**Expressive humanoid upper body for human–robot communication research**

**Who needs it and why**
- A university laboratory studies how people read and answer a robot's emotions.
- It needs one working machine in front of visitors soon. Its own staff will run and repair it.
- Volume: 1 a year.

**What it is**
- A humanoid upper body on a pedestal, with a moving face, two arms and two five-fingered hands.

**What it must do**
- Show seven states: neutral, happiness, anger, surprise, sadness, disgust and fear. It uses face, posture and arms, including raised, drooping and drawn-in shoulders and a change of cheek colour.
- Open and shut its mouth, and blink shut and open within 0.3 s.
- See with both eyes, hear, speak, and feel touch on its head and hands.
- Breathe visibly and smell: at least 3 litres a breath through the nose, at up to 0.1 bar.
- Turn its head ±60° at 140°/s, and its eyes ±30° at 500°/s.
- Turn at the waist ±50° and bow 35° with both arms out and loaded. Poses last up to a minute.
- Hold 0.5 kg in each hand with the arm straight and level. Reach at least 650 mm from shoulder to fingertip. Close a hand within 0.5 s.

**Where it must fit**
- Eyes 1.15 to 1.45 m above the floor, to face a seated adult.
- Pedestal within 750 x 500 mm; mass up to 80 kg without the cabinet.
- Dry indoor floor, which may be drilled.
- Computers, amplifiers and supplies stand in a separate cabinet, cabled to the pedestal. Motors run on 48 V DC or less.

**Safety and service**
- After a stop or power cut, no limb may drop on a visitor.
- An arm must come off without opening the trunk.

# The design

**What the poses ask of the joints**

The heaviest arm pose is straight out and level with 0.5 kg in the palm. I allow 1.8 kg for the upper arm, 1.7 kg for forearm and wrist, and 0.37 kg for the hand. About the elbow that is 1.7 × 0.145 + 0.37 × 0.355 + 0.5 × 0.345 = 0.55 kg m, or 5.4 N m. About the shoulder centre, 252 mm further in, it grows to about 15 N m. At the axis that raises the whole shoulder, 94 mm further in again, it is about 21 N m.

The bow is the other governing case. At 40° I count 2.9 kg m for head and neck, 2.8 for the shoulders, 1.9 for the trunk and 5.3 for two loaded arms: 12.9 kg m, or about 126 N m at the waist. The machine's weight resists tipping over the front edge with only about 100 N m. Using the full 500 mm of depth would raise that to about 145 N m, which leaves little for a moving bow, so I bolt the sole plate down through four holes for M10 anchors.

**A waist between two uprights**

Waist yaw hangs inside the column, where its length costs no height. The pitch actuator lies crosswise above it. Carrying the trunk on that actuator's output alone would put all the side load on one bearing, so a second upright carries a 20 mm pin and a ball bearing on the other side. The actuator gives 100 N m continuously and 240 N m at peak. A full loaded bow exceeds the first figure, so a long hold belongs on its brake: 1.5 × 160 = 240 N m. At that peak, the outermost M5 screw in the drive upright's foot sees about 2.1 kN.

**Shoulders that can shrug**

An ordinary three-axis shoulder cannot droop or draw forward. I put two more axes inboard of it, yaw and lift, each ±20°. The arm's first axis then rises 30° outward. With a horizontal axis, an arm held level to the side would lie along it, and that axis could no longer move the hand. The tilt shifts this dead pose to 30° above level.

Each shoulder joint has a motor in line with a strain-wave reducer, whose crossed-roller bearing locates the joint. Where a ball bearing supports the far side of the lift, roll and elbow joints, its journal has 0.02 mm of play so that the two do not fight.

- Lift: 0.32 × 160 × 0.66 = 34 N m against 21. Its brake holds 51 N m.
- Shoulder pitch and roll: 0.18 × 120 × 0.75 = 16 N m against 15.
- Upper arm twist, with the elbow bent square and the whole arm level: 0.085 × 100 × 0.65 = 5.5 N m against 5.4.
- Elbow: 0.085 × 1.5 × 100 × 0.61 = 7.8 N m against 5.4. The 1.5 comes from a belt, which lets the motor sit behind the upper arm.

The wrist needs about 0.85 N m and has 1.2. Two links turn the hand through ±70°. At 70° and the 2.4 N m peak, each carries 2.4 / (0.025 × cos 70°) = 280 N. That is 31 MPa on a 3 x 3 mm bush, so I use hardened pins and lined steel bushes.

**Fingers pulled from the forearm**

Five finger motors weigh 290 g. In the palm they would add 0.2 N m to a wrist that already carries 1.1 N m when the load sits in the fingers: 1.3 N m in all against its 1.2. They go in the forearm and pull tendons through lined sheaths. One motor for each of 15 joints would need 3,405 mm² of motor face on a plate of 3,318 mm². So one tendon closes three joints over equal 8 mm pulleys, and the finger wraps round what it meets.

The motor pulls 0.23 / 0.00425 = 54 N. I expect 29 N after sheath friction, which makes 0.12 N m a joint. Less the return spring, that is about 4.5 N at a point 20 mm beyond the last joint of a well curled finger. Four such fingers give 18 N, where 0.5 kg needs about 6 N at a friction of 0.4. A nearly straight finger presses there with only 0.11 / 0.09 = 1.2 N, so a thick object must rest on the hand rather than hang in its grip. The thumb swings on a worm with a 5.7° lead angle, which should hold without current.

**Breath that can be seen**

A fan could feed the nose, but nobody would see it breathe. I use two pistons in clear cylinders of 112 mm bore. One cylinder of equal volume and stroke would need a 158 mm bore and a deeper chest. The stroke is 182 mm, so both together move about 3.5 litres round their screws and guide rods, in 1.8 s at 100 mm/s. At 0.1 bar the two pistons need 0.01 × 9,850 × 2 = 197 N. One motor between them drives both ball screws by belts and is rated at 200 N, with more at peak for seal friction.

**A face worked by wires**

The neck has a low pitch axis and, 237 mm above it, yaw, roll and nod crossing at one point. The head can therefore push forward about 117 mm with the face still level. The nod drive's 2.1 N m holds a 3 kg head whose centre lies 70 mm off the axis, which limits how I balance the head.

Motors standing upright on the brow frame would be simple, but at 42 mm long they would come through the sloping forehead. Instead, 21 small gear motors sit in one frame behind the face and pull wires in sheaths; a 22nd tilts the eyes by belt. Each of eight brow points slides on a 3 mm rod against a spring of 0.164 N/mm, which gives 2.3 N raised and 4.8 N lowered. The drive has 10 N.

**Making one**

At one machine a year, tooling never pays.

- Arm and neck plates are 7075 aluminium, mostly 6 to 8 mm thick and milled from two faces. Apart from screw and dowel holes in the edges, features therefore face those two sides, and most hollow corners are rounded for the cutter. Dowels set the main bearing plates.
- The waist and trunk plates are mostly milled 6061. The pedestal is sawn slotted profile with laser-cut plate and sheet.
- Finger bones start as turned 14 mm blanks, bored to a 1.75 mm wall. A flat along the back of the proximal and middle bones leaves 1.25 mm there.
- The lung plates and pistons are acetal. The cylinders are cast acrylic tube, bored true.
- Head, chest and hand shells are sintered PA12, 2.5 mm thick on head and chest. Eyeballs, lids and brow sliders are printed resin.

Motors, reducers, bearings, belts, ball screws, cameras and sensors are bought.

**Building it and getting back in**

I build upward: pedestal, waist, trunk frame, lungs, neck, arms, chest cover, head. The lungs, trunk frame, arms and face are assembled on the bench first. Cables cross the joints in loose outside loops and part at plugs on the shoulder forks, upper arms, wrists, neck and face frame. An arm comes off at one plug and six M3 screws under the shoulder. The forearm sleeve splits in two to bare the spools and tendon adjusters.

**Checked against the brief**

- Seven states: to be tested with people. The movements are there, and red and blue LEDs colour the cheeks. Luminous sheets would be thinner, but they would run at 100 V AC on the outside of a face that people touch. The LEDs run on 12 V; their brightness is to be tried.
- Mouth: met. It opens 15°. With the jaw up, the lips' middles and ends are pinned 4.6 mm apart, which leaves 0.2 mm between lips 4.4 mm thick. The pegs stand on tongues from the cheek and jaw shells, which also close the mouth behind the lips; pegs on the shells' edges, 22.5 mm apart, would leave about 18 mm open. At the corners, the slots for the lip levers stay open.
- Blink: met on closing. The lids stand 74° apart. The upper one turns 49° down and the lower one 25° up, 74° in all, where the edges meet; with 45° for the upper lid, a slit of about 1.5 mm would stay. The controller levels a tilted upper lid as it shuts, or its corner would strike the lower one. At 900°/s the 0.3 s looks easy; to be tested.
- Sight, hearing and speech: met, with two cameras, two microphones and a speaker. Smell: met, with four gas sensors in the chamber behind the nostrils.
- Touch: met on the head, palms and backs of the hands. Missed on the right fingers; only the left ones carry contact films. The right ones need the same fifteen, wired to the palm board. But the opposed right thumb would run into the middle finger's film at about 29° a joint, and its own film can strike the waist plate when the arm swings in. How far thumb and arm may travel with the films on has to be worked out for both sides, since the left hand is the right one's mirror image and already wears them.
- Breath: 3.5 litres, met. Force at 0.1 bar: not shown, and to be tested. The continuous rating leaves 3 N for the friction of two piston seals, so the motor's heating over a breath has to be worked out. If it runs too hot, the belts, now 1:1, must gear it down. At full piston speed the air would pass the smell chamber's two 4.4 mm inlets at about 64 m/s, so a calm breath has to run slower.
- Head ±70° at 160°/s and eyes ±35° at 600°/s: met by rating.
- Waist ±60° and bow 40°: met in range. The loaded one-minute hold relies on the brake; to be tested.
- 0.5 kg a hand: not shown, even in the palm. Shoulder and upper arm twist have almost no margin on masses I only allow for, so the sums must be redone with the parts' real weights. With the elbow bent and the load in the fingertips the twist passes its rating; the brief does not ask for that pose, which would need a stronger motor. Heating is to be tested, and so is the grip on thick objects. Hanging in the grip, these are a miss: four nearly straight fingers press with 4.8 N, not 6. That takes stronger finger motors, unless the laboratory accepts a load resting on the hand, which I have yet to ask.
- Reach 733 mm: met. Fingers close in 90 / 260 = 0.35 s: met by rating, if the thumb already stands opposed. From a thumb swung aside it is missed: the full swing takes 105 / 60 = 1.75 s. Its drive must reach 210°/s, or the laboratory must agree that a waiting hand keeps it opposed; that question is open.
- Eye height 1,280 mm: met. Pedestal about 646 x 438 mm: met.
- Mass 72.3 kg: met on the budget as drawn, to be weighed. The further brakes, with larger frames and perhaps stronger motors, must fit in the 7.7 kg left; that sum is still to be done.
- Motor supply 48 V at most, cabinet separate: met.
- Stop or power cut: missed in the arms and lower neck. The waist pitch and shoulder lifts have brakes. The other joints rely on relays in the cabinet that short their motor windings; I estimate that a loaded arm sinks at 27°/s. Shoulder base yaw, which carries the arm's weight in a bow, shoulder pitch and roll, upper arm twist, elbow and lower neck need power-off brakes too; their size has to be worked out, and their weight may call for stronger shoulder motors. Whether wrists, nod and neck roll can do without brakes must be settled too. Shoulder pitch and roll, upper arm twist and lower neck have only 1 to 2 mm free behind their motors, so the frames round them must grow as well.
- Arm removal without opening the trunk: met.

**Sinking arms**

The model that follows has neither the further brakes for arms and lower neck nor the right fingers' films yet. The brakes hold up its release, because visitors stand within reach; the films must be right before the laboratory takes it over.

design.py (build123d, millimetres) builds the pieces and their assembly, and ends with product, the parts list, where each made piece names the folder of its shop programs. Its other words: bodies: what moves as one, the first standing still; joins: how the copies of a body hold; joints: a tree, each at 0 in the pose drawn; stops: copies that meet at the end of a range; loops: pins that close a linkage; couples: gears, screws, belts and cables; springs: their two ends; cables: drawn only; order: each copy with the way it comes from, and how far; show: about six seconds of the product at work; stands: false if it is held, hung or bolted down; mounted: what a wall, door or bench holds; bends: pressed aside as the other moves; yearly: how many are made in a year; spec: the ratings, loads, sizes and flows of such a product; drives: what moves each axis; tools: tool points with their payload. Part 1 of 6:

FILE: design.py
"""An emotion-expressing humanoid upper body with two five-fingered hands, on its pedestal."""

import math
from collections import defaultdict, namedtuple
from contextlib import contextmanager
from functools import cache, partial

from build123d import *


# ---------------------------------------------------------------- main sizes
DECK_Z = 240  # top of the base
WAIST_PLATE_Z = 430
WAIST_Z = 541  # waist pitch axis
LUNG_Y, LUNG_Z = -64, 690  # middle of the lungs, top of their bottom plate
SHOULDER_X, SHOULDER_Y, SHOULDER_Z = 109, 62, 1005  # where the two shoulder base axes cross
CLAVICLE = 94  # shoulder base to shoulder centre
SHOULDER_TILT = 30
ARM_OFFSET, ARM_DROP = 12, 109  # shoulder centre to the output face of the upper arm's twist
UPPER_ARM = 143  # from there to the elbow
FOREARM = 255
NECK_Y, NECK_Z = 22, 1005  # lower neck pitch axis
THROAT_Y, HEAD_Z = 10, 1242  # neck yaw axis; height of the roll and upper pitch axes
CROWN_Z = WAIST_PLATE_Z + 970

Pose = namedtuple("Pose", "lift roll elbow twist sideways thumb")
POSES = {1: Pose(10, -3.5, 10, 45, 14, 18), -1: Pose(-17, 18.5, 7, 0, 0, 54)}  # the left arm, the right arm

RIGHT, LEFT, BACK, FRONT, UP, DOWN = (-1, 0, 0), (1, 0, 0), (0, 1, 0), (0, -1, 0), (0, 0, 1), (0, 0, -1)
CUT = Mode.SUBTRACT
LEAD_IN = 0.3
PRESS = 0.02  # interference of pressed pins
BEARING_PRESS, ACETAL_PRESS = 0.01, 0.07  # of an outer ring in metal, and in acetal
SHAFT_PRESS = 0.008  # of an inner ring on a small journal
SHAFT_FLOAT, END_FLOAT = 0.02, 0.2  # play across and along a greased journal in the floating bearing opposite a reducer, whose own bearing locates the joint
RUN = 0.03  # play of a dowel in a reamed running hole, and of a hub that is bonded with retaining compound

AL, AL_HARD, AL_SHEET = "aluminium 6061-T6", "aluminium 7075-T6", "aluminium 5052-H32"
STAINLESS, ACETAL = "stainless steel 303", "acetal (POM)"
METAL, SATIN, WHITE, BLACK = "aluminium", "#9b9da1 anodised aluminium", "white paint", "black paint"

# ---------------------------------------------------------------- list of pieces
PIECES, SHAPES, TWINS = {}, {}, {}


def listed(name, maker, entry, twin=Plane.YZ):
    """Enters a piece. twin is the piece's own plane of symmetry, by which the right limb shares it with the left."""
    PIECES[name], SHAPES[name], TWINS[name] = entry, cache(maker), twin
    return SHAPES[name]


def made(name, material=AL, finish=METAL, twin=Plane.YZ, **more):
    folder = name.lower().replace(" ", "_")
    return lambda maker: listed(name, maker, {"folder": folder, "material": material, "finish": finish, **more}, twin)


def bought(name, article, finish, grams, twin=Plane.YZ, **more):
    return lambda maker: listed(name, maker, {"bought": article, "finish": finish, "grams": grams, **more}, twin)


# ---------------------------------------------------------------- planes and plain features
def at_x(x):
    """Sketch plane with y and z as its axes; it extrudes toward +x."""
    return Plane.YZ.offset(x)


def at_y(y):
    """Sketch plane with x and z as its axes; it extrudes toward -y."""
    return Plane.XZ.offset(-y)


def at_z(z):
    return Plane.XY.offset(z)


def facing(point, way):
    """A place at point whose z looks along way, and whose y lies in the plane of y and z where it can."""
    way = Vector(way).normalized()
    across = Vector(BACK).cross(way) if abs(way.Y) < 0.999 else Vector(LEFT)
    return Location(Plane(origin=point, x_dir=across, z_dir=way))


def polar(radius, angle):
    return radius * math.cos(math.radians(angle)), radius * math.sin(math.radians(angle))


def polar_from(centre, radius, angle):
    u, v = polar(radius, angle)
    return centre[0] + u, centre[1] + v


def ring_of(count, diameter, z=0):
    """Points on a bolt circle, symmetric about the plane of y and z."""
    first = {2: 0, 3: 90, 4: 45, 5: 90, 6: 30, 8: 22.5}[count]
    return [(*polar(diameter / 2, first + 360 * k / count), z) for k in range(count)]


def outline(*points, mode=Mode.ADD):
    """A polygon of a sketch, whichever way round its corners are given."""
    turn = sum(a[0] * b[1] - a[1] * b[0] for a, b in zip(points, points[1:] + points[:1]))
    Polygon(*(points if turn > 0 else points[::-1]), align=None, mode=mode)


def disc(u, v, radius, mode=Mode.ADD):
    with Locations((u, v)):
        Circle(radius, mode=mode)


def panel(u0, u1, v0, v1, corner=0, mode=Mode.ADD):
    with Locations(((u0 + u1) / 2, (v0 + v1) / 2)):
        if corner:
            RectangleRounded(abs(u1 - u0), abs(v1 - v0), corner, mode=mode)
        else:
            Rectangle(abs(u1 - u0), abs(v1 - v0), mode=mode)


def tangent(point, centre, radius, side):
    """Where the line from point touches a circle; side 1 keeps the circle on the line's left."""
    du, dv = point[0] - centre[0], point[1] - centre[1]
    u, v = polar(radius, math.degrees(math.atan2(dv, du) + side * math.acos(radius / math.hypot(du, dv))))
    return centre[0] + u, centre[1] + v


def lobe(centre, radius, first, *rest):
    """A round end blended into corners that are given counter-clockwise, from the one that follows it."""
    disc(*centre, radius)
    outline(tangent(first, centre, radius, -1), first, *rest, tangent(rest[-1], centre, radius, 1), centre)


def stop_slot(radius, half_angle, width, mode=Mode.ADD, middle=90):
    """A curved slot round the origin, in which a stop pin runs."""
    arc = Edge.make_circle(radius, start_angle=middle - half_angle, end_angle=middle + half_angle)
    SlotArc(arc, width, mode=mode)


def round_inside(sketch, radius):
    """Rounds every hollow corner of a sketch for the cutter."""
    face = sketch.sketch_local.face()
    probes = [polar(0.2, 5 + 15 * k) for k in range(24)]
    hollow = [v for v in face.vertices() if sum(face.is_inside((v.X + u, v.Y + w, 0)) for u, w in probes) > 13]
    fillet(hollow, radius)


def block(x0, x1, y0, y1, z0, z1, mode=Mode.ADD):
    with Locations(((x0 + x1) / 2, (y0 + y1) / 2, (z0 + z1) / 2)):
        Box(abs(x1 - x0), abs(y1 - y0), abs(z1 - z0), mode=mode)


def turned(*points, places=(Location(),), mode=Mode.ADD):
    """Revolves a profile of (radius, z) about the z axis of each place."""
    solid = Solid.revolve(Face(Wire.make_polygon([(r, 0, z) for r, z in points])), 360, Axis.Z)
    add([place * solid for place in places], mode=mode)


def rod(d, z0, z1, *places, mode=Mode.ADD):
    turned((0, z0), (d / 2, z0), (d / 2, z1), (0, z1), places=places or (Location(),), mode=mode)


def hole(d, depth, *places):
    """A plain hole from each place, against its z."""
    rod(d, -depth, 0, *places, mode=CUT)


def drilled(d, depth, *places):
    """A hole that ends in the drill's point."""
    turned((0, 0), (d / 2, 0), (d / 2, -depth), (0, -depth - 0.3 * d), places=places, mode=CUT)


def seat(d, depth, *places):
    """A bore with a lead-in from each place, against its z."""
    r = d / 2
    turned((0, 0), (r + LEAD_IN, 0), (r, -LEAD_IN), (r, -depth), (0, -depth), places=places, mode=CUT)


def mirrored(shape):
    with BuildPart() as twin:
        add(mirror(shape, about=Plane.YZ, mode=Mode.PRIVATE))
    return twin.part


# ---------------------------------------------------------------- screws and their holes
Thread = namedtuple("Thread", "pitch clearance counterbore head key")
THREADS = {1.6: Thread(0.35, 1.8, 3.4, 3, 1.5), 2: Thread(0.4, 2.4, 4.3, 3.8, 1.5), 2.5: Thread(0.45, 2.9, 5, 4.5, 2),
           3: Thread(0.5, 3.4, 6, 5.5, 2.5), 4: Thread(0.7, 4.5, 7.6, 7, 3), 5: Thread(0.8, 5.5, 9.2, 8.5, 4),
           6: Thread(1, 6.6, 11, 10, 5), 8: Thread(1.25, 9, 14, 13, 6)}
BUTTON_HEADS = {2.5: (4.7, 1.4), 3: (5.7, 1.65), 4: (7.6, 2.2), 5: (9.5, 2.75)}
STANDARDS = {"cap": "ISO4762", "button": "ISO7380", "countersunk": "ISO10642", "set": "ISO4026", "tapping": "TAPPING"}
LENGTHS = (3, 4, 5, 6, 8, 10, 12, 16, 20, 25, 30, 35, 40, 45, 50, 55, 60)
SINK_D, SINK_DEPTH = 2.24, 0.62  # countersunk heads, as multiples of the thread
TAPPING_D, TAPPING_PILOT, TAPPING_CLEAR, TAPPING_LENGTHS = 2.9, 2.3, 3.3, (6.5, 9.5, 13)


def make_screw(kind, d, length):
    with BuildPart() as screw:
        r, tip = d / 2, 0.1 * d
        shank = [(0, -length), (r - tip, -length), (r, tip - length)]
        if kind == "cap":
            head, top, key = THREADS[d].head / 2, d, THREADS[d].key
            turned(*shank, (r, 0), (head, 0), (head, top - tip), (head - tip, top), (0, top))
        elif kind == "button":
            head, top, key = BUTTON_HEADS[d][0] / 2, BUTTON_HEADS[d][1], 0.62 * d
            turned(*shank, (r, 0), (head, 0), (head, 0.2 * top), (0.8 * head, 0.65 * top), (0.45 * head, top), (0, top))
        elif kind == "countersunk":
            top, key = 0, 0.62 * d
            turned(*shank, (r, -SINK_DEPTH * d), (SINK_D * r, 0), (0, 0))
        elif kind == "set":
            top, key = 0, d / 2
            turned(*shank, (r, 0), (0, 0))
        else:
            top, key = 2.4, 1.5
            turned((0, -length), (0.3, -length), (r, 2.3 - length), (r, 0), (2.75, 0), (2.75, 1.4), (1.8, top), (0, top))
        with BuildSketch(at_z(top)):
            RegularPolygon(key / 2, 6, major_radius=False)
        extrude(amount=-0.4 * d, mode=CUT)
    return screw.part


def screw_name(kind, d, length):
    """Machine screws go in with a drop of medium thread lock. Cap screws are of class 12.9, zinc flake coated; the others are stainless."""
    size = f"{d:g}x{length:g}" if kind == "tapping" else f"M{d:g}x{length:g}"
    name = f"{kind.capitalize()} screw {size}" + " with thread lock" * (kind != "tapping")
    if name not in PIECES:
        listed(name, partial(make_screw, kind, d, length), {"bought": f"{STANDARDS[kind]} {size}", "finish": "zinc steel" if kind == "cap" else "stainless steel"})
    return name


class Bolts(namedtuple("Bolts", "d places through sunk kind length")):
    """A set of screws. Its places lie on the face of the tapped piece, with z toward the heads."""

    @property
    def grip(self):
        return self.through - self.sunk

    def within(self, frame):
        return self._replace(places=[frame.inverse() * place for place in self.places])

    def moved(self, frame):
        return self._replace(places=[frame * place for place in self.places])

    def only(self, *numbers):
        return self._replace(places=[self.places[k] for k in numbers])

    def threads(self, depth):
        """The tapped holes of a bought unit."""
        return [{"male": False, "d": self.d, "pitch": THREADS[self.d].pitch, "from": rounded(place.position),
                 "to": rounded((place * Pos(0, 0, -depth)).position)} for place in self.places]

    @property
    def depth(self):
        return self.length - self.grip + 1.5 * THREADS[self.d].pitch


def rounded(vector):
    return [round(v, 9) + 0.0 for v in vector]


def bolts(d, points, way, through, kind="cap", sunk=False, hold=None):
    """Screws of the longest stock length that goes no more than hold into the thread."""
    sunk = d + 0.2 if sunk is True else float(sunk)
    lengths = TAPPING_LENGTHS if kind == "tapping" else LENGTHS
    length = max(n for n in lengths if n <= through - sunk + (hold or 2.4 * d) + 1e-6)
    return Bolts(d, [facing(point, way) for point in points], through, sunk, kind, length)


def clearance_holes(*sets):
    for b in sets:
        r = (TAPPING_CLEAR if b.kind == "tapping" else THREADS[b.d].clearance) / 2
        if b.kind == "countersunk":
            rim = SINK_D * b.d / 2
            mouth = [(r, b.through - (rim - r)), (rim, b.through)]
        elif b.sunk:
            wide = THREADS[b.d].counterbore / 2
            mouth = [(r, b.grip), (wide, b.grip), (wide, b.through)]
        else:
            mouth = [(r, b.through)]
        turned((0, 0), (r, 0), *mouth, (0, b.through), places=b.places, mode=CUT)


def tapped_holes(*sets, through=None):
    """Threads at their major diameter; blind ones end in the tap drill's hole."""
    for b in sets:
        if through:
            hole(b.d, through, *b.places)
            continue
        pitch = THREADS[b.d].pitch
        core, floor = (b.d - pitch) / 2, b.depth + 2 * pitch
        turned((0, 0), (b.d / 2, 0), (b.d / 2, -b.depth), (core, -b.depth), (core, -floor), (0, -floor - 0.6 * core), places=b.places, mode=CUT)


def dowels(d, length, points, way, through):
    """Pins that set a piece to the one it is screwed to; they end flush with its outer face."""
    return Bolts(d, [facing(point, way) for point in points], through, 0, "dowel", length)


def dowel_holes(*sets):
    for b in sets:
        rod(b.d + RUN, 0, b.through, *b.places, mode=CUT)


def dowel_seats(*sets):
    for b in sets:
        drilled(b.d - PRESS, b.length - b.through + 1.5, *b.places)


def pilot_holes(b):
    hole(TAPPING_PILOT, b.length - b.grip + 1, *b.places)


# ================================================================ bought units
# ---------------------------------------------------------------- motors
Motor = namedtuple("Motor", "name article d length encoder_d encoder pilot pilot_length shaft shaft_length bolt circle count grams square nose_pitch neck",
                   defaults=(False, 0, 0.5))  # neck: the round length of the shaft before its flat
MOTOR_40 = Motor("Motor 40", "coreless DC motor 40 x 71, 24 V 150 W, 0.18 N m, with absolute encoder", 40, 80, 28, 9, 15, 2, 6, 16, 3, 22, 3, 500)
# The face of the standard 40 mm servo frame: pilot 30, shaft 8 x 25, four through holes on a circle of 46.
MOTOR_AC = Motor("Lift motor", "three-phase AC servo motor 40 square, 48 V 100 W, 0.32 N m, with absolute encoder and power-off brake 0.32 N m", 40, 110, 37, 24, 30, 2.5, 8, 25, 4, 46, 4, 650, True)
MOTOR_30 = Motor("Motor 30", "coreless DC motor 30 x 68, 24 V 60 W, 0.085 N m, with absolute encoder", 30, 77, 25, 9, 13, 2, 4, 16, 2.5, 20, 3, 270)
MOTOR_29 = Motor("Motor 29", "coreless DC motor 29 x 45, 24 V 22 W, 0.03 N m, with absolute encoder", 29, 54, 25, 9, 13, 2, 4, 16, 2.5, 20, 3, 170)
MOTOR_22 = Motor("Motor 22", "coreless DC motor 22 x 34, 24 V 14 W, 0.017 N m, with absolute encoder", 22, 36, 15, 2, 7, 1, 3, 11, 2, 14, 2, 72, neck=5)
MOTOR_22_LONG = Motor("Long motor 22", "coreless DC motor 22 x 36, 24 V 16 W, 0.018 N m, with absolute encoder", 22, 50, 14, 14, 7, 1, 3, 11, 2, 14, 2, 82, neck=5)
FINGER_MOTOR = Motor("Finger motor", "DC gear motor 17 mm, 12 V 4.5 W, 84:1 planetary, 0.23 N m, with encoder", 17, 54, 16, 6, 7, 1.5, 3, 14, 2, 12.5, 2, 58)
FACE_MOTOR = Motor("Face motor", "DC gear motor 13 mm, 12 V 3 W, 67:1 planetary, 0.12 N m, with absolute encoder", 13, 42, 12, 6, 8, 4.5, 3, 14, 0, 0, 0, 38, False, 0.75)
THUMB_MOTOR = Motor("Thumb motor", "DC gear motor 10 mm, 6 V 1.5 W, 64:1 planetary, 0.06 N m, with encoder", 10, 42, 9.6, 4, 6, 2.8, 2, 6.5, 0, 0, 0, 19, False, 0.5)
SERVO_FLANGE, SERVO_RELIEF, BRUSH_CAP = 5, 8.5, 14
FLAT = 0.15  # depth of a shaft's flat, as a share of its diameter


def motor_bolts(motor, through, sunk=False):
    """The screws of a motor whose face lies on z = 0, with its shaft toward +z. A square one is screwed on from behind, through its flange."""
    if motor.square:
        return bolts(motor.bolt, ring_of(motor.count, motor.circle), DOWN, SERVO_FLANGE, hold=through)
    return bolts(motor.bolt, ring_of(motor.count, motor.circle), UP, through, sunk=sunk, hold=2 * motor.bolt)


def shaft_flat(d, z0, z1):
    block(-d, d, d * (0.5 - FLAT), d, z0, z1, CUT)


def flatted_bore(d, z0, z1):
    with BuildSketch(at_z(z0)) as section:
        Circle((d + RUN) / 2)
        panel(-d, d, d * (0.5 - FLAT), d, mode=CUT)
    extrude(section.sketch, z1 - z0, mode=CUT)


def make_motor_case(m):
    with BuildPart() as case:
        back = m.encoder - m.length
        with BuildSketch():
            RectangleRounded(m.d, m.d, 5) if m.square else Circle(m.d / 2)
        extrude(amount=back)
        rod(m.encoder_d, -m.length, back)
        rod(m.pilot, 0, m.pilot_length)
        hole(m.shaft + 0.1, m.pilot_length + 8, Pos(0, 0, m.pilot_length))
        if m.square:
            clearance_holes(motor_bolts(m, 4))
            rod(SERVO_RELIEF, SERVO_FLANGE, m.length, *motor_bolts(m, 4).places, mode=CUT)
        elif m.count:
            hole(m.bolt, 3 * m.bolt, *motor_bolts(m, 4).places)
        if m is MOTOR_40:  # the seam of the brush cap
            seam = back + BRUSH_CAP
            turned((m.d / 2 - 0.5, seam), (m.d, seam), (m.d, seam + 2), (m.d / 2 - 0.5, seam + 2), mode=CUT)
    return case.part


def make_motor_shaft(m):
    with BuildPart() as shaft:
        rod(m.shaft, -7.9, m.shaft_length)
        shaft_flat(m.shaft, m.pilot_length + m.neck, m.shaft_length)
    return shaft.part


for m in (MOTOR_40, MOTOR_AC, MOTOR_30, MOTOR_29, MOTOR_22, MOTOR_22_LONG, FINGER_MOTOR, FACE_MOTOR, THUMB_MOTOR):
    nose = [{"male": True, "d": m.pilot, "pitch": m.nose_pitch, "from": [0, 0, 0], "to": [0, 0, m.pilot_length]}]
    shaft_grams = round(0.0057 * m.shaft ** 2 * (m.shaft_length + 8), 1)
    threads = [] if m.square else motor_bolts(m, 4).threads(3 * m.bolt) if m.count else nose
    bought(m.name, m.article, "steel" if m.d == 22 else BLACK, round(m.grams - shaft_grams), threads=threads)(partial(make_motor_case, m))
    bought(m.name + " shaft", m.article, "steel", shaft_grams)(partial(make_motor_shaft, m))

# ---------------------------------------------------------------- strain wave reducers
# z = 0 is the face of the driven link: the output stands into its recess, and the housing lies below.
# At a friction of 0.15 the screws of output and housing hold 122 and 110 N m on a size 20, 73 and 60 on a size 17, 42 and 53 on a size 14.
Gear = namedtuple("Gear", "name size ratio d length spigot ring ring_bolt out_d out out_bolt out_count bore grams step stub", defaults=(0,))
GEAR_20 = Gear("Reducer 20", 20, 160, 70, 31, 52, 62, 4, 46, 34, 4, 8, 6, 650, 1.5)
GEAR_LIFT = GEAR_20._replace(name="Lift reducer", bore=MOTOR_AC.shaft)
GEAR_17 = Gear("Reducer 17", 17, 120, 62, 27, 44, 54, 3, 38, 27, 4, 6, 6, 460, 1.5)
GEAR_14 = Gear("Reducer 14", 14, 100, 55, 26, 38, 48, 3, 34, 25, 3, 6, 4, 350, 1.5)
GEAR_ELBOW = GEAR_14._replace(name="Elbow reducer", bore=6, grams=380, stub=29)
GEAR_8 = Gear("Reducer 8", 8, 100, 30, 22, 20, 26, 2, 20, 15, 2, 4, 3, 90, 1)
GEAR_WRIST = GEAR_8._replace(name="Wrist reducer", grams=95, stub=11)


def ring_bolts(g, plate, sunk=False):
    return bolts(g.ring_bolt, ring_of(4, g.ring, -g.length), DOWN, plate, sunk=sunk)


def output_bolts(g, link, kind="cap", sunk=True):
    return bolts(g.out_bolt, ring_of(g.out_count, g.out, g.step), UP, link - g.step, kind, sunk and kind == "cap", hold=2.2 * g.out_bolt)


def gear_inside(g):
    """Depth of the output flange, and the diameter of the flexspline."""
    return 3 * g.out_bolt, min(g.spigot - 2, g.out_d) - 0.2


def make_reducer_housing(g):
    flange, cup = gear_inside(g)
    with BuildPart() as housing:
        rod(g.d, -g.length, -1)
        rod(g.spigot, -g.length - g.step, -g.length)
        hole(g.ring_bolt, 3 * g.ring_bolt, *ring_bolts(g, 4).places)
        race, cavity = g.out_d / 2 + 0.1, g.spigot / 2 - 1
        turned((0, 0), (race, 0), (race, -2), (race + 1, -2), (race + 1, 0.5 - flange), (cup / 2 + 0.1, 0.5 - flange), (cup / 2 + 0.1, 2 - g.length),
               (cavity, 1.9 - g.length), (cavity, -g.length - g.step), (0, -g.length - g.step), mode=CUT)
    return housing.part


def make_flexspline(g):
    flange, cup = gear_inside(g)
    with BuildPart() as output:
        r = g.out_d / 2
        turned((0, g.step), (r, g.step), (r, -2.1), (r + 1, -2.1), (r + 1, 0.6 - flange), (cup / 2, 0.6 - flange), (cup / 2, 2.5 - g.length),
               (cup / 2 - 0.6, 2.5 - g.length), (cup / 2 - 0.6, -flange), (0, -flange))
        hole(g.out_bolt, 3 * g.out_bolt, *output_bolts(g, 8).places)
    return output.part


def make_wave_generator(g):
    cup = gear_inside(g)[1]
    with BuildPart() as generator:
        z0, z1 = 2.5 - g.length, 2.5 - 0.74 * g.length
        rod(cup - 1.4, z0, z1)
        if g.stub:
            rod(g.bore, -g.length - g.stub, z0)
            shaft_flat(g.bore, -g.length - g.stub, -g.length - 3)
        else:
            flatted_bore(g.bore, z0, z1)
    return generator.part


for g in (GEAR_20, GEAR_LIFT, GEAR_17, GEAR_14, GEAR_ELBOW, GEAR_8, GEAR_WRIST):
    article = f"strain wave reducer size {g.size}, {g.ratio}:1, sealed unit with crossed roller bearing" + " and input shaft" * bool(g.stub)
    tapped = ring_bolts(g, 4).threads(3 * g.ring_bolt)
    bought(g.name + " housing", article, "#55565a steel", round(0.63 * g.grams), threads=tapped)(partial(make_reducer_housing, g))
    bought(g.name + " flexspline", article, "steel", round(0.3 * g.grams), threads=output_bolts(g, 8).threads(3 * g.out_bolt))(partial(make_flexspline, g))
    bought(g.name + " wave generator", article, "steel", round(0.07 * g.grams))(partial(make_wave_generator, g))


class Drive(namedtuple("Drive", "gear motor at plate link kind sunk_ring used", defaults=("sunk", False, None))):
    """A reducer at its place, with the motor in line behind a plate; link is the thickness of the driven piece, and used the output's holes that take a screw, if not all do."""

    def within(self, frame):
        return self._replace(at=frame.inverse() * self.at)

    @property
    def motor_at(self):
        return self.at * Pos(0, 0, -self.gear.length - self.plate)

    @property
    def motor_screws(self):
        return motor_bolts(self.motor, self.plate - self.gear.step - 0.3).moved(self.motor_at)

    @property
    def ring_screws(self):
        return ring_bolts(self.gear, self.plate, self.sunk_ring).moved(self.at)

    @property
    def output_screws(self):
        screws = output_bolts(self.gear, self.link, "cap" if self.kind == "sunk" else self.kind, self.kind == "sunk").moved(self.at)
        return screws.only(*self.used) if self.used else screws


def housing_seat(drive):
    """Pilot recess and screw holes for a reducer, and for its motor on the other face."""
    g, face = drive.gear, drive.at * Pos(0, 0, -drive.gear.length)
    seat(g.spigot, g.step + 0.3, face)
    hole(drive.motor.pilot if drive.motor else g.bore + 3, drive.plate, face)
    clearance_holes(drive.ring_screws)
    if drive.motor and drive.motor.square:
        tapped_holes(drive.motor_screws, through=drive.plate)
    elif drive.motor:
        clearance_holes(drive.motor_screws)


def output_seat(drive):
    seat(drive.gear.out_d, drive.gear.step, drive.at * Rot(180, 0, 0))
    clearance_holes(drive.output_screws)


# ---------------------------------------------------------------- ball bearings, dowels
BEARINGS = {"6804": (20, 32, 7), "6801": (12, 21, 5), "688": (8, 16, 5), "686": (6, 13, 5), "684": (4, 9, 4), "MR128": (8, 12, 3.5), "F683": (3, 7, 3)}
BEARING_FLANGE_D, BEARING_FLANGE_T = 8.1, 0.8  # of the F683


def make_bearing_ring(size, outer):
    bore, outside, width = BEARINGS[size]
    split = bore / 2 + 0.16 * (outside - bore)
    r0, r1 = (split + 0.1, outside / 2) if outer else (bore / 2, split)
    with BuildPart() as ring:
        turned((r0, 0), (r1, 0), (r1, width), (r0, width))
        if outer and size.startswith("F"):
            turned((r0, width - BEARING_FLANGE_T), (BEARING_FLANGE_D / 2, width - BEARING_FLANGE_T), (BEARING_FLANGE_D / 2, width), (r0, width))
    return ring.part


for size, (bore, outside, width) in BEARINGS.items():
    for ring, share in (("outer", 0.7), ("inner", 0.3)):
        grams = round(share * 0.0034 * (outside ** 2 - bore ** 2) * width, 2)
        entry = {"bought": f"BEARING {size}"} if size.isdigit() else {"bought": f"ball bearing {size}, {bore} x {outside} x {width}", "finish": "steel", "grams": grams}
        listed(f"Bearing {size} {ring} ring", partial(make_bearing_ring, size, ring == "outer"), entry)


def bearing_seat(size, place, press=BEARING_PRESS):
    seat(BEARINGS[size][1] - press, BEARINGS[size][2], place)


def make_dowel(d, length):
    with BuildPart() as dowel_pin:
        r, end = d / 2, 0.1 * d
        turned((0, 0), (r - end, 0), (r, end), (r, length - end), (r - end, length), (0, length))
    return dowel_pin.part


def dowel(d, length):
    """Its tolerance, m6, is what holds a bearing's inner ring on it."""
    name = f"Dowel {d}x{length}"
    if name not in PIECES:
        listed(name, partial(make_dowel, d, length), {"bought": f"ISO2338 {d}x{length}"})
    return name


@bought("Hard pin", "hardened dowel pin ISO 8734, 3 m6 x 8", "steel", 0.44)
def make_hard_pin():
    return make_dowel(3, 8)


# ---------------------------------------------------------------- toothed belts and pulleys
# A pulley's belt runs on z = 0; its hub lies below, with the set screw toward +y. The slack belt slips over the driving pulley, which has no flanges.
Pulley = namedtuple("Pulley", "name teeth bore width hub hub_d screw screw_z flanged")
BELT_PITCH, BELT_T, PITCH_LINE, FLANGE_T = 2, 1.1, 0.25, 0.6
ELBOW_MOTOR_PULLEY = Pulley("Elbow motor pulley", 24, 4, 6, 18, 8, 3, -13, False)
ELBOW_PULLEY = Pulley("Elbow pulley", 36, 6, 6, 15, 20, 3, -9, True)
WRIST_MOTOR_PULLEY = Pulley("Small pulley", 18, 3, 4, 0, 0, 2, 0, False)
WRIST_PULLEY = Pulley("Wrist pulley", 24, 3, 4, 0, 0, 2, 0, True)
EYE_PULLEY = Pulley("Eye pulley", 18, 4, 4, 0, 0, 2, 0, True)
LUNG_MOTOR_PULLEY = Pulley("Lung motor pulley", 30, 8, 6, 0, 0, 3, 0, False)
LUNG_PULLEY = LUNG_MOTOR_PULLEY._replace(name="Lung pulley", flanged=True)


def rim(p):
    return p.teeth * BELT_PITCH / (2 * math.pi) - PITCH_LINE


def pulley_screw(p):
    """Place and length of the set screw, whose tip bears on the shaft's flat."""
    tip = p.bore * (0.5 - FLAT)
    length = max(n for n in LENGTHS if n <= (p.hub_d / 2 if p.hub else rim(p) - 0.3) - tip or n == LENGTHS[0])
    return facing((0, tip + length, p.screw_z), BACK), length


def make_pulley(p):
    with BuildPart() as pulley:
        r, half = rim(p), p.width / 2 + 0.2
        with BuildSketch(at_z(-half)):
            Circle(r)
            with PolarLocations(r, p.teeth, 90):
                Rectangle(1.4, 0.9, mode=CUT)
        extrude(amount=2 * half)
        if p.flanged:
            rod(2 * r + 2.4, half, half + FLANGE_T)
            rod(2 * r + 2.4, -half - FLANGE_T, -half)
        if p.hub:
            rod(p.hub_d, -p.hub, -half)
        rod(p.bore, -30, 10, mode=CUT)
        rod(p.screw, 0, 20, facing((0, 0, p.screw_z), BACK), mode=CUT)
    return pulley.part


for p in (ELBOW_MOTOR_PULLEY, ELBOW_PULLEY, WRIST_MOTOR_PULLEY, WRIST_PULLEY, EYE_PULLEY, LUNG_MOTOR_PULLEY, LUNG_PULLEY):
    thread = {"male": False, "d": p.screw, "pitch": THREADS[p.screw].pitch, "from": [0, p.bore / 2, p.screw_z], "to": [0, round(p.hub_d / 2 or rim(p), 1), p.screw_z]}
    bought(p.name, f"timing pulley GT2, 2 mm pitch, {p.teeth} teeth, bore {p.bore}, {'two' if p.flanged else 'no'} flanges", METAL, round(p.teeth ** 2 * (p.width + p.hub / 2) / 900, 1), threads=[thread])(partial(make_pulley, p))


# An idler is a ball bearing on an eccentric. Turned with a spanner, it presses on the belt's back; its screw then locks it.
# height is that of the belt's middle above the plate, and length that of the eccentric.
Idler = namedtuple("Idler", "name bearing screw throw height length collar flats")
SMALL_IDLER = Idler("Idler eccentric", "686", 2, 1, 3.5, 8, 8, 7)
ELBOW_IDLER = Idler("Idler post", "688", 3, 1.5, 19, 21.5, 10, 8)
IDLER_W = 5


def eccentric_outline(idler):
    """The collar lies above the bearing where the belt runs close to its plate, and below it otherwise."""
    r, collar, top = (BEARINGS[idler.bearing][0] + SHAFT_PRESS) / 2, idler.collar / 2, idler.length
    if idler.height < IDLER_W:
        step = idler.height + IDLER_W / 2
        return [(0, 0), (r - LEAD_IN, 0), (r, LEAD_IN), (r, step), (collar, step), (collar, top), (0, top)]
    step = idler.height - IDLER_W / 2
    return [(0, 0), (collar, 0), (collar, step), (r, step), (r, top - LEAD_IN), (r - LEAD_IN, top), (0, top)]


def eccentric(idler, z0, z1):
    with BuildPart() as post:
        turned(*eccentric_outline(idler))
        for s in (-1, 1):
            block(s * idler.flats / 2, s * idler.collar, -idler.collar, idler.collar, z0, z1, CUT)
        hole(THREADS[idler.screw].clearance, idler.length, Pos(0, idler.throw, idler.length))
    return post.part


@made("Idler eccentric", STAINLESS, "stainless steel")
def make_idler_eccentric():
    return eccentric(SMALL_IDLER, SMALL_IDLER.height + IDLER_W / 2, SMALL_IDLER.length)


@made("Idler post")
def make_idler_post():
    return eccentric(ELBOW_IDLER, 0, 5)


class Belt(namedtuple("Belt", "name first second span idler at", defaults=(None, None))):
    """An endless belt from the first pulley on the origin to the second at y = span; at is the middle of its idler, on the side of +x."""

    def runs(self, grow):
        """Both ends of each straight run, counter-clockwise, at grow outside the pulleys' rims."""
        wheels = [((0, 0), rim(self.first) + grow), ((0, self.span), rim(self.second) + grow)]
        if self.idler:
            wheels.insert(1, (self.at, grow - BELT_T - BEARINGS[self.idler.bearing][1] / 2))
        for (a, r0), (b, r1) in zip(wheels, wheels[1:] + wheels[:1]):
            out = math.degrees(math.atan2(b[1] - a[1], b[0] - a[0]) - math.acos((r0 - r1) / math.dist(a, b)))
            yield Vector(polar_from(a, r0, out)), Vector(polar_from(b, r1, out))

    def loop(self, grow):
        runs = list(self.runs(grow))
        return Wire([edge for (a, b), (c, _) in zip(runs, runs[1:] + runs[:1]) for edge in (Edge.make_line(a, b), Edge.make_tangent_arc(b, b - a, c))])

    def idler_foot(self, side=1):
        return Pos(side * self.at[0], self.at[1], -self.idler.height)

    def idler_screw(self, side=1):
        return bolts(self.idler.screw, [(0, self.idler.throw, 0)], UP, self.idler.length, hold=2 * self.idler.screw).moved(self.idler_foot(side))


def make_belt(b):
    with BuildPart() as band:
        with BuildSketch():
            add(Face(b.loop(BELT_T), [b.loop(0)]))
        extrude(amount=b.first.width / 2, both=True)
    return band.part


def belt(*sizes):
    b = Belt(*sizes)
    length, width = BELT_PITCH * round(b.loop(PITCH_LINE).length / BELT_PITCH), b.first.width
    bought(b.name, f"timing belt GT2, 2 mm pitch, {length} x {width}", "black rubber", round(length * width / 600, 1), Plane.XY, material="rubber")(partial(make_belt, b))
    return b


# ---------------------------------------------------------------- small hardware
SHOULDER_D, SHOULDER_L, SHOULDER_THREAD = 3, 3.2, 3


@bought("Shoulder screw", "shoulder screw 3 x 3.2, M2", "stainless steel", 0.5,
        threads=[{"male": True, "d": 2, "pitch": 0.4, "from": [0, 0, 0], "to": [0, 0, -SHOULDER_THREAD]}])
def make_shoulder_screw():
    """Its shoulder seats on z = 0."""
    with BuildPart() as screw:
        top = SHOULDER_L + 1.4
        turned((0, -SHOULDER_THREAD), (1, -SHOULDER_THREAD), (1, 0), (SHOULDER_D / 2, 0), (SHOULDER_D / 2, SHOULDER_L), (2.4, SHOULDER_L), (2.4, top), (0, top))
        with BuildSketch(at_z(top)):
            RegularPolygon(0.75, 6, major_radius=False)
        extrude(amount=-1.2, mode=CUT)
    return screw.part


BUSH_D, BUSH_L = 9.5, 5


@bought("Cable bush", "nylon bush 8 x 9.5 x 5, rounded mouths", "white plastic", 0.15, material="PA6")
def make_cable_bush():
    with BuildPart() as bush:
        r = BUSH_D / 2 - 0.05
        turned((4.3, 0), (r, 0), (r, BUSH_L), (4.3, BUSH_L), (4, BUSH_L - 0.6), (4, 0.6))
    return bush.part


CLIP_REACH, CLIP_R, CLIP_T = 16, 7.2, 1.2


@bought("Cable clip", "nylon P-clip for 12 mm cable, hole 4.5", "black plastic", 1.2, Plane.XZ, material="PA6")
def make_cable_clip():
    with BuildPart() as clip:
        with BuildSketch(at_y(0)):
            panel(-6, CLIP_REACH, 0, CLIP_T)
            disc(CLIP_REACH, CLIP_R + 0.1, CLIP_R)
            disc(CLIP_REACH, CLIP_R + 0.1, CLIP_R - CLIP_T, CUT)
        extrude(amount=6, both=True)
        hole(THREADS[4].clearance, CLIP_T, Pos(0, 0, CLIP_T))
    return clip.part


# A limb's loom ends in a plug on the limb, from which the leads of its motors start.
Plug = namedtuple("Plug", "name article screw holes length width height grams")
LOOM_PLUG = Plug("Loom plug", "keyed and latched power and signal connector, flange socket with plug and cable clamp", 3, 17, 22, 14, 22, 16)
WRIST_PLUG = Plug("Wrist plug", "keyed and latched miniature connector, 26 pole, flange socket with plug and cable clamp", 2, 10, 14, 10, 14, 4)
PLUG_FLANGE = 2.5


def plug_screws(p, place=Location()):
    return bolts(p.screw, [(s * p.holes, 0, 0) for s in (-1, 1)], UP, PLUG_FLANGE, hold=2 * p.screw).moved(place)


def make_plug(p):
    with BuildPart() as connector:
        with BuildSketch():
            RectangleRounded(2 * (p.holes + 1.5 * p.screw), p.width, 2)
        extrude(amount=PLUG_FLANGE)
        block(1 - p.length / 2, p.length / 2 - 1, 1 - p.width / 2, p.width / 2 - 1, 0, p.height)
        block(-p.length / 2, p.length / 2, -p.width / 2, p.width / 2, 2 * PLUG_FLANGE, p.height)
        clearance_holes(plug_screws(p))
    return connector.part


for p in (LOOM_PLUG, WRIST_PLUG):
    bought(p.name, p.article, "white plastic", p.grams)(partial(make_plug, p))

# ---------------------------------------------------------------- wire drives
# A wire leaves its spool along the tangent and runs straight on through a hollow adjuster into a PTFE-lined sheath.
SHEATH_D, SHEATH_SEAT_D, WIRE_HOLE, ANCHOR_HOLE = 1.6, 1.7, 1.2, 1
SPOOL_Z, SPOOL_L, SPOOL_FLANGE, SPOOL_GROOVE = 5.5, 9, 1, 2.5
FINGER_DRUM, FACE_DRUM = 8, 7
SPOOL_SCREW_Z = SPOOL_Z + SPOOL_L - 2.2
SPOOL_WIRE_Z = SPOOL_Z + 1 + SPOOL_GROOVE / 2
POST_D, POST_STEM, POST_EYE, POST_REACH = 6, 3, 2.75, 7.5  # POST_REACH: from where the wire leaves its spool
ADJUSTER_THREAD, ADJUSTER_END, ADJUSTER_SEAT = (-2, 5), 8.5, 2.5  # from the middle of the post; it can be screwed 3 mm further out
ADJUSTER_AT = facing((0, 0, POST_EYE), BACK)


@made("Sheath post", "brass C360", "brass")
def make_sheath_post():
    """It is pressed into a plate, and its tapped cross hole lies along the wire."""
    with BuildPart() as post:
        r, stem = POST_D / 2, POST_STEM / 2
        turned((0, -4), (stem - LEAD_IN, -4), (stem, LEAD_IN - 4), (stem, 0), (r, 0), (r, 2 * POST_EYE), (0, 2 * POST_EYE))
        rod(3, -r, r, ADJUSTER_AT, mode=CUT)
    return post.part


@bought("Cable adjuster", "hollow cable adjuster M3 x 7 with nylon locking patch, for 1.6 mm sheath", "stainless steel", 0.6,
        threads=[{"male": True, "d": 3, "pitch": 0.5, "from": [0, 0, ADJUSTER_THREAD[1]], "to": [0, 0, ADJUSTER_THREAD[0]]}])
def make_cable_adjuster():
    with BuildPart() as adjuster:
        with BuildSketch(at_z(ADJUSTER_THREAD[1])):
            RegularPolygon(2, 6, major_radius=False)
        extrude(amount=ADJUSTER_END - ADJUSTER_THREAD[1])
        rod(3, *ADJUSTER_THREAD)
        rod(WIRE_HOLE, ADJUSTER_THREAD[0], ADJUSTER_END, mode=CUT)
        hole(SHEATH_SEAT_D, ADJUSTER_SEAT, Pos(0, 0, ADJUSTER_END))
    return adjuster.part


def sheath_seat(depth, through, *places):
    """The sheath bears on the step, and its wire runs on."""
    r, bore = SHEATH_SEAT_D / 2, WIRE_HOLE / 2
    turned((0, 1), (r, 1), (r, -depth), (bore, -depth - 0.15), (bore, -through), (0, -through), places=places, mode=CUT)


def spool_for(drum):
    """It sits on a 3 mm shaft that leaves its motor at z = 0."""
    with BuildPart() as spool:
        bore, r, z0, z1, top = FINGER_MOTOR.shaft / 2, drum / 2 + SPOOL_FLANGE, SPOOL_Z + 1, SPOOL_Z + 1 + SPOOL_GROOVE, SPOOL_Z + SPOOL_L
        turned((bore, SPOOL_Z), (r, SPOOL_Z), (r, z0), (drum / 2, z0), (drum / 2, z1), (r, z1), (r, top), (bore, top))
        rod(2, 0, r, facing((0, 0, SPOOL_SCREW_Z), BACK), mode=CUT)
        hole(WIRE_HOLE, SPOOL_L, Pos(0, 0.4 - drum / 2, top))  # the wire leaves the groove here, and its crimp bears on the spool's end
    return spool.part


@made("Spool")
def make_spool():
    return spool_for(FINGER_DRUM)


@made("Face spool")
def make_face_spool():
    return spool_for(FACE_DRUM)


# ---------------------------------------------------------------- sensor board: 16 touch inputs on one line
BOARD_L, BOARD_W, BOARD_T, BOARD_HOLES = 36, 28, 1.6, 30


@made("Sensor board", "FR4", "green")
def make_sensor_board():
    with BuildPart() as board:
        with BuildSketch():
            RectangleRounded(BOARD_L, BOARD_W, 2)
            with GridLocations(BOARD_HOLES, 0, 2, 1):
                Circle(1.1, mode=CUT)
        extrude(amount=BOARD_T)
    return board.part


@bought("Board spacer", "nylon spacer 2.2 x 4 x 2", "white plastic", 0.02, material="PA6")
def make_board_spacer():
    with BuildPart() as spacer:
        turned((1.1, 0), (2, 0), (2, 2), (1.1, 2))
    return spacer.part


def board_screws(place, spacer=0):
    return bolts(2, [(x, 0, -spacer) for x in (-BOARD_HOLES / 2, BOARD_HOLES / 2)], UP, BOARD_T + spacer).moved(place)


# ================================================================ pedestal
# Origin: on the waist's yaw axis, in the top of the deck.
DECK_X, DECK_FRONT, DECK_BACK, DECK_T, SOLE_T = 320, -124, 310, 10, 8
PROFILE, SLOT, SLOT_LIP, PROFILE_CORE, PROFILE_TAP = 30, 8.2, 2.2, 6.8, 22  # 30 x 30 slotted profile, slot 8
SKIRT_T, SIGN_X = 2, 240
LEG_L = DECK_Z - DECK_T - SOLE_T
LEG_X, LEG_YS = DECK_X - SKIRT_T - PROFILE / 2, (DECK_FRONT + SKIRT_T + PROFILE / 2, DECK_BACK - PROFILE / 2)
LEGS = [(s * LEG_X, y) for s in (-1, 1) for y in LEG_YS]
WAIST_PLATE_T, COLUMN_H = 10, WAIST_PLATE_Z - DECK_Z
POST_X, POST_Y, POST_L = 105, 103, COLUMN_H - WAIST_PLATE_T
POSTS = [(s * POST_X, t * POST_Y) for s in (-1, 1) for t in (-1, 1)]
GUSSET, GUSSET_W, GUSSET_T, GUSSET_HOLE = 30, 28, 4, 18
SOCKETS, SOCKET_D, SOCKET_FLANGE = [(x, y) for y in (235, 280) for x in (-75, -25, 25, 75)], 28, 38
SKIRT_ZS = (-DECK_T - 30, -DECK_T - LEG_L + 30)

SOLE_SCREWS = bolts(8, [(x, y, -DECK_T - LEG_L) for x, y in LEGS], DOWN, SOLE_T, "countersunk")
DECK_SCREWS = bolts(8, [(x, y, -DECK_T) for x, y in LEGS], UP, DECK_T, "countersunk")
POST_FOOT_SCREWS = bolts(8, [(x, y, 0) for x, y in POSTS], DOWN, DECK_T, hold=16)
POST_TOP_SCREWS = bolts(8, [(x, y, POST_L) for x, y in POSTS], UP, WAIST_PLATE_T, "countersunk")
GUSSET_FOOT_SCREWS = bolts(5, [(math.copysign(POST_X + PROFILE / 2 + GUSSET_HOLE, x), y, 0) for x, y in POSTS], UP, GUSSET_T, hold=8)
GUSSET_SCREWS = [bolts(5, [(s * (POST_X + PROFILE / 2), t * POST_Y, GUSSET_HOLE) for t in (-1, 1)], (s, 0, 0), GUSSET_T, hold=7) for s in (-1, 1)]
FRONT_SKIRT_SCREWS = bolts(5, [(s * LEG_X, DECK_FRONT + SKIRT_T, z) for s in (-1, 1) for z in SKIRT_ZS], FRONT, SKIRT_T, "button", hold=7)
SIDE_SKIRT_SCREWS = [bolts(5, [(s * (DECK_X - SKIRT_T), y, z) for y in LEG_YS for z in SKIRT_ZS], (s, 0, 0), SKIRT_T, "button", hold=7) for s in (-1, 1)]
SOCKET_SCREWS = bolts(3, [(x + s * 14, y + s * 14, 0) for x, y in SOCKETS for s in (-1, 1)], UP, 3, hold=7)


def profile_corners():
    """The outline of the slotted profile."""
    h = PROFILE / 2
    half = [(SLOT / 2, h), (SLOT / 2, h - SLOT_LIP), (8.2, h - SLOT_LIP), (8.2, h - 4.6), (3.8, h - 9)]
    side = [(h, h - 1), (h - 1, h), *half, *[(-u, v) for u, v in half[::-1]]]
    return [point for u, v in ((1, 0), (0, 1), (-1, 0), (0, -1)) for point in [(a * u - b * v, a * v + b * u) for a, b in side]]


def slotted_profile(length):
    with BuildPart() as bar:
        with BuildSketch():
            outline(*profile_corners())
            Circle(PROFILE_CORE / 2, mode=CUT)
        extrude(amount=length)
        hole(8, PROFILE_TAP, Pos(0, 0, length), Rot(180, 0, 0))
    return bar.part


@made("Base leg", "aluminium 6063-T6")
def make_base_leg():
    return slotted_profile(LEG_L)


@made("Column post", "aluminium 6063-T6")
def make_column_post():
    return slotted_profile(POST_L)


@made("Sole plate")
def make_sole_plate():
    with BuildPart() as sole:
        with BuildSketch(at_z(-DECK_Z)):
            panel(-DECK_X, DECK_X, DECK_FRONT, DECK_BACK, 3)
            panel(60 - DECK_X, DECK_X - 60, DECK_FRONT + 50, DECK_BACK - 50, 20, CUT)
            with Locations(*[(s * (DECK_X - 90), y) for s in (-1, 1) for y in (DECK_FRONT + 25, DECK_BACK - 25)]):
                Circle(5.5, mode=CUT)  # floor anchors M10
        extrude(amount=SOLE_T)
        clearance_holes(SOLE_SCREWS)
    return sole.part


@made("Deck")
def make_deck():
    with BuildPart() as deck:
        with BuildSketch():
            panel(-DECK_X, DECK_X, DECK_FRONT, DECK_BACK, 3)
            Circle(48, mode=CUT)
            with Locations(*SOCKETS):
                Circle(SOCKET_D / 2 + 0.5, mode=CUT)
        extrude(amount=-DECK_T)
        clearance_holes(DECK_SCREWS, POST_FOOT_SCREWS)
        tapped_holes(GUSSET_FOOT_SCREWS, SOCKET_SCREWS, through=DECK_T)
    return deck.part


def flat_panel(width, height, holes, thickness=SKIRT_T):
    with BuildPart() as sheet:
        with BuildSketch():
            RectangleRounded(width, height, 2)
            if holes:
                with GridLocations(*holes, 2, 2):
                    Circle(THREADS[5].clearance / 2 + 0.25, mode=CUT)
        extrude(amount=thickness)
    return sheet.part


@made("Front skirt", AL_SHEET, "#5d6068 anodised aluminium")
def make_front_skirt():
    return flat_panel(2 * DECK_X, LEG_L - 2, (2 * LEG_X, SKIRT_ZS[0] - SKIRT_ZS[1]))


@made("Side skirt", AL_SHEET, "#5d6068 anodised aluminium")
def make_side_skirt():
    return flat_panel(DECK_BACK - DECK_FRONT - 2 * SKIRT_T - 1, LEG_L - 2, (LEG_YS[1] - LEG_YS[0], SKIRT_ZS[0] - SKIRT_ZS[1]))


@made("Sign board", AL_SHEET, WHITE)
def make_sign_board():
    return flat_panel(2 * SIGN_X, LEG_L - 2, None, 1)

@made("Column panel", AL_SHEET, WHITE)
def make_column_panel():
    return flat_panel(2 * POST_X + PROFILE + 2, POST_L - 2, None)


@bought("Slot nut", "T-slot nut M5, slot 8", "zinc steel", 4, threads=[{"male": False, "d": 5, "pitch": 0.8, "from": [0, 0, -0.4], "to": [0, 0, -5.7]}])
def make_slot_nut():
    """It lies behind the lips of a slot that opens on z = 0 and runs along y."""
    with BuildPart() as nut:
        block(-6, 6, -8, 8, -SLOT_LIP - 3.5, -SLOT_LIP)
        block(-3.9, 3.9, -8, 8, -SLOT_LIP, -0.4)
        hole(5, 6, Location())
    return nut.part


@bought("Gusset", "die-cast corner bracket 30 x 30 for slotted profile", METAL, 22)
def make_gusset():
    with BuildPart() as gusset:
        with BuildSketch(at_y(0)):
            outline((0, 0), (GUSSET, 0), (GUSSET, GUSSET_T), (GUSSET_T, GUSSET), (0, GUSSET))
        extrude(amount=GUSSET_W / 2, both=True)
        block(GUSSET_T, GUSSET, 3 - GUSSET_W / 2, GUSSET_W / 2 - 3, GUSSET_T, GUSSET, CUT)
        hole(6, GUSSET_T, Pos(GUSSET_HOLE, 0, GUSSET_T), facing((GUSSET_T, 0, GUSSET_HOLE), LEFT))
    return gusset.part


@bought("Harness socket", "keyed circular connector, 55 pole, 5 A a contact, flange socket with plug", "#8a8c84 steel", 110)
def make_harness_socket():
    with BuildPart() as socket:
        with BuildSketch():
            RectangleRounded(SOCKET_FLANGE, SOCKET_FLANGE, 4)
            with Locations((14, 14), (-14, -14)):
                Circle(1.7, mode=CUT)
        extrude(amount=3)
        turned((0, -22), (SOCKET_D / 2, -22), (SOCKET_D / 2, 10), (16, 10), (16, 28), (12, 30), (12, 44), (8, 50), (0, 50))
    return socket.part


# ---------------------------------------------------------------- waist plate and yaw actuator
WAIST_PLATE_X, WAIST_PLATE_Y, WAIST_PLATE_R = 138, 130, 70
YAW_PILOT, YAW_OUTPUT, YAW_BODY, YAW_MOTOR = 70, 56, 100, 76
YAW_CASE_SCREWS = bolts(5, ring_of(6, 86, POST_L), UP, WAIST_PLATE_T, sunk=True)
SENSOR_L, SENSOR_W, SENSOR_T, SENSOR_SUNK = 22, 12, 6, 4.5
HOME_SENSOR_AT = Pos(-100, -78, COLUMN_H - SENSOR_SUNK)
HOME_SENSOR_SCREWS = bolts(2.5, [(s * 7, 0, 0) for s in (-1, 1)], UP, SENSOR_T, "countersunk")


@made("Waist plate")
def make_waist_plate():
    with BuildPart() as plate:
        with BuildSketch(at_z(POST_L)) as shape:
            panel(-WAIST_PLATE_X, WAIST_PLATE_X, -WAIST_PLATE_Y, WAIST_PLATE_Y)
            fillet(shape.vertices().group_by(Axis.Y)[0], WAIST_PLATE_R - 20)
            fillet(shape.vertices().group_by(Axis.Y)[-1], 10)
        extrude(amount=WAIST_PLATE_T)
        seat(YAW_PILOT, WAIST_PLATE_T, facing((0, 0, POST_L), DOWN))
        with BuildSketch(HOME_SENSOR_AT):
            RectangleRounded(SENSOR_L + 1, SENSOR_W + 1, 3.2)
        extrude(amount=SENSOR_SUNK, mode=CUT)
        hole(3.4, WAIST_PLATE_T, HOME_SENSOR_AT)
        tapped_holes(HOME_SENSOR_SCREWS.moved(HOME_SENSOR_AT), through=WAIST_PLATE_T)
        clearance_holes(POST_TOP_SCREWS, YAW_CASE_SCREWS)
    return plate.part


@bought("Home sensor", "flat inductive proximity sensor, 12 V 10 mA", "black plastic", 5)
def make_home_sensor():
    with BuildPart() as sensor:
        with BuildSketch():
            RectangleRounded(SENSOR_L, SENSOR_W, 3)
        extrude(amount=SENSOR_T)
        clearance_holes(HOME_SENSOR_SCREWS)
    return sensor.part


YAW_ACTUATOR = "DC servo actuator with strain wave gear size 25, 100:1, 48 V 100 W, 30 N m, with encoder"
BRIDGE_Z, HUB_H = WAIST_PLATE_Z + 2 - WAIST_Z, 31
YAW_OUTPUT_SCREWS = bolts(5, ring_of(6, 40, BRIDGE_Z), UP, HUB_H + 8)


@bought("Waist yaw actuator", YAW_ACTUATOR, BLACK, 4300, threads=YAW_CASE_SCREWS.threads(15))
def make_waist_yaw_actuator():
    with BuildPart() as case:
        top = COLUMN_H - 1
        turned((0, -30), (30, -30), (30, 5), (YAW_MOTOR / 2, 5), (YAW_MOTOR / 2, 120), (YAW_BODY / 2, 120), (YAW_BODY / 2, POST_L), (YAW_PILOT / 2, POST_L),
               (YAW_PILOT / 2, top), (YAW_OUTPUT / 2 + 0.1, top), (YAW_OUTPUT / 2 + 0.1, top - 20), (0, top - 20))
        hole(5, 15, *YAW_CASE_SCREWS.places)
    return case.part


@bought("Waist yaw output", YAW_ACTUATOR, "steel", 400, threads=YAW_OUTPUT_SCREWS.threads(15))
def make_waist_yaw_output():
    with BuildPart() as output:
        rod(YAW_OUTPUT, BRIDGE_Z - 22.9, BRIDGE_Z)
        seat(24, 4, Pos(0, 0, BRIDGE_Z))
        hole(5, 15, *YAW_OUTPUT_SCREWS.places)
    return output.part


# ================================================================ waist and trunk
# Origin: where the waist's two axes cross.
BRIDGE_X, BRIDGE_Y, BRIDGE_FOOT, HUMP_X, ARCH_X, BRIDGE_T = 135, 48, 10, 75, 54, 11
BRIDGE_TOP, FOOT_Z, UPRIGHT_T, UPRIGHT_TOP = BRIDGE_Z + HUB_H + BRIDGE_T, BRIDGE_Z + BRIDGE_FOOT, 8, 84
IDLE_X, DRIVE_X = -BRIDGE_X, HUMP_X + 0.5  # the robot's right faces of the two uprights
SIDE_X, SIDE_T = 138, 12
PITCH_MOTOR_D, PITCH_GEAR_D, PITCH_OUTPUT_D, PITCH_PILOT = 88, 140, 110, 90
FLOOR_Z, FLOOR_T, FLOOR_FRONT, FLOOR_BACK = 107, 12, -48, 112
FLOOR_TOP = FLOOR_Z + FLOOR_T
SHOULDER_DECK_T, SHOULDER_DECK_TOP = 8, SHOULDER_Z - WAIST_Z - 97 - GEAR_20.length
SHOULDER_DECK_Z, SHOULDER_DECK_FRONT = SHOULDER_DECK_TOP - SHOULDER_DECK_T, 7
SPINE_X, SPINE_T, SPINE_FRONT = 46, 8, 10
WAIST_STOP_D, WAIST_STOP_R = 10, 50  # a pin in a slot stops the trunk 2 degrees past each end of its range
WAIST_STOP_AT = facing((-SIDE_X - SIDE_T, *polar(WAIST_STOP_R, 80)), RIGHT)

IDLE_FOOT_SCREWS = bolts(5, [(-115, y, FOOT_Z) for y in (-34, 0, 34)], UP, 10, hold=10)
DRIVE_FOOT_SCREWS = bolts(5, [(115, y, FOOT_Z) for y in (-34, 0, 34)], UP, 10, hold=10)
IDLE_FOOT_PINS, DRIVE_FOOT_PINS = (dowels(5, 20, [(x, y, FOOT_Z) for y in (-17, 17)], UP, 10) for x in (-96, 115))
TERMINAL_AT, TERMINAL_H = Pos(-115, 17, FOOT_Z + 10), 20
TERMINAL_SCREWS = bolts(3, [(s * 7, 0, 0) for s in (-1, 1)], UP, TERMINAL_H, sunk=6, hold=6)
PITCH_CASE_SCREWS = bolts(6, [(DRIVE_X + UPRIGHT_T, *polar(54, a)) for a in (0, 60, 120, 180, 240, 300)], RIGHT, UPRIGHT_T)
PITCH_OUTPUT_SCREWS = bolts(6, [(SIDE_X + 2, y, z) for y, z, _ in ring_of(6, 90)], LEFT, SIDE_T - 2, sunk=True, hold=13)
TIE_SCREWS = [bolts(4, [(x, y, UPRIGHT_TOP - 6) for y in (-20, 20)], way, UPRIGHT_T, sunk=True) for x, way in ((IDLE_X + UPRIGHT_T, RIGHT), (DRIVE_X, LEFT))]
FLOOR_SCREWS = [bolts(5, [(s * SIDE_X, y, FLOOR_Z + FLOOR_T / 2) for y in (-34, 32, 98)], (s, 0, 0), SIDE_T, sunk=True) for s in (-1, 1)]
FLOOR_PINS = [dowels(5, 24, [(s * SIDE_X, y, FLOOR_Z + FLOOR_T / 2) for y in (-18, 82)], (s, 0, 0), SIDE_T) for s in (-1, 1)]
SPINE_POINTS = [(s * (SPINE_X - SPINE_T / 2), y) for s in (-1, 1) for y in (SPINE_FRONT + 8, 60, FLOOR_BACK - 10)]
SPINE_FOOT_SCREWS = bolts(4, [(x, y, FLOOR_TOP) for x, y in SPINE_POINTS], DOWN, FLOOR_T, sunk=True)
SPINE_TOP_SCREWS = bolts(4, [(x, y, SHOULDER_DECK_Z) for x, y in SPINE_POINTS], UP, SHOULDER_DECK_T, sunk=True)
BACK_PLATE_T, BACK_PLATE_X = 3, 70
BACK_PLATE_SCREWS = bolts(4, [(s * 60, FLOOR_BACK, z) for s in (-1, 1) for z in (FLOOR_Z + FLOOR_T / 2, SHOULDER_DECK_Z + SHOULDER_DECK_T / 2)], BACK, BACK_PLATE_T)
CLIP_X, ARM_CLIP_Z, HEAD_CLIP_Z = SPINE_X - SPINE_T / 2, 225, 290
CLIP_SCREWS = bolts(4, [(x, FLOOR_BACK, z) for x, z in ((CLIP_X, ARM_CLIP_Z), (CLIP_X, HEAD_CLIP_Z), (-CLIP_X, ARM_CLIP_Z))], BACK, BACK_PLATE_T + CLIP_T, hold=8)


@made("Waist hub", STAINLESS, "stainless steel")
def make_waist_hub():
    with BuildPart() as hub:
        r, z0, z1 = 27, BRIDGE_Z, BRIDGE_Z + HUB_H
        turned((8, z0 - 3), (11.69, z0 - 3), (11.99, z0 - 2.7), (11.99, z0), (r, z0), (r, z1), (11.99, z1), (11.99, z1 + 7.7), (11.69, z1 + 8), (8, z1 + 8))
        hole(THREADS[5].clearance, HUB_H, *[place * Pos(0, 0, HUB_H) for place in YAW_OUTPUT_SCREWS.places])
    return hub.part


@made("Waist bridge")
def make_waist_bridge():
    with BuildPart() as bridge:
        with BuildSketch(at_y(0)):
            panel(-BRIDGE_X, BRIDGE_X, BRIDGE_Z, FOOT_Z)
            panel(-HUMP_X, HUMP_X, BRIDGE_Z, BRIDGE_TOP)
            panel(-ARCH_X, ARCH_X, BRIDGE_Z - 20, BRIDGE_Z + HUB_H, 8, CUT)
        extrude(amount=BRIDGE_Y, both=True)
        hole(54, 3, Pos(0, 0, BRIDGE_TOP))
        hole(24, BRIDGE_T, Pos(0, 0, BRIDGE_TOP))
        clearance_holes(YAW_OUTPUT_SCREWS.moved(Pos(0, 0, HUB_H))._replace(through=BRIDGE_T))
        tapped_holes(IDLE_FOOT_SCREWS, DRIVE_FOOT_SCREWS, through=BRIDGE_FOOT)
        dowel_seats(IDLE_FOOT_PINS, DRIVE_FOOT_PINS)
    return bridge.part


def upright(x, boss, foot_end):
    """An L of plate and foot."""
    with BuildSketch(at_x(x)) as shape:
        outline((-BRIDGE_Y, FOOT_Z), (BRIDGE_Y, FOOT_Z), (BRIDGE_Y, 40), (32, UPRIGHT_TOP), (-32, UPRIGHT_TOP), (-BRIDGE_Y, 40))
        Circle(boss)
        round_inside(shape, 10)
    extrude(shape.sketch, UPRIGHT_T)
    block(x, foot_end, -BRIDGE_Y, BRIDGE_Y, FOOT_Z, FOOT_Z + 10)
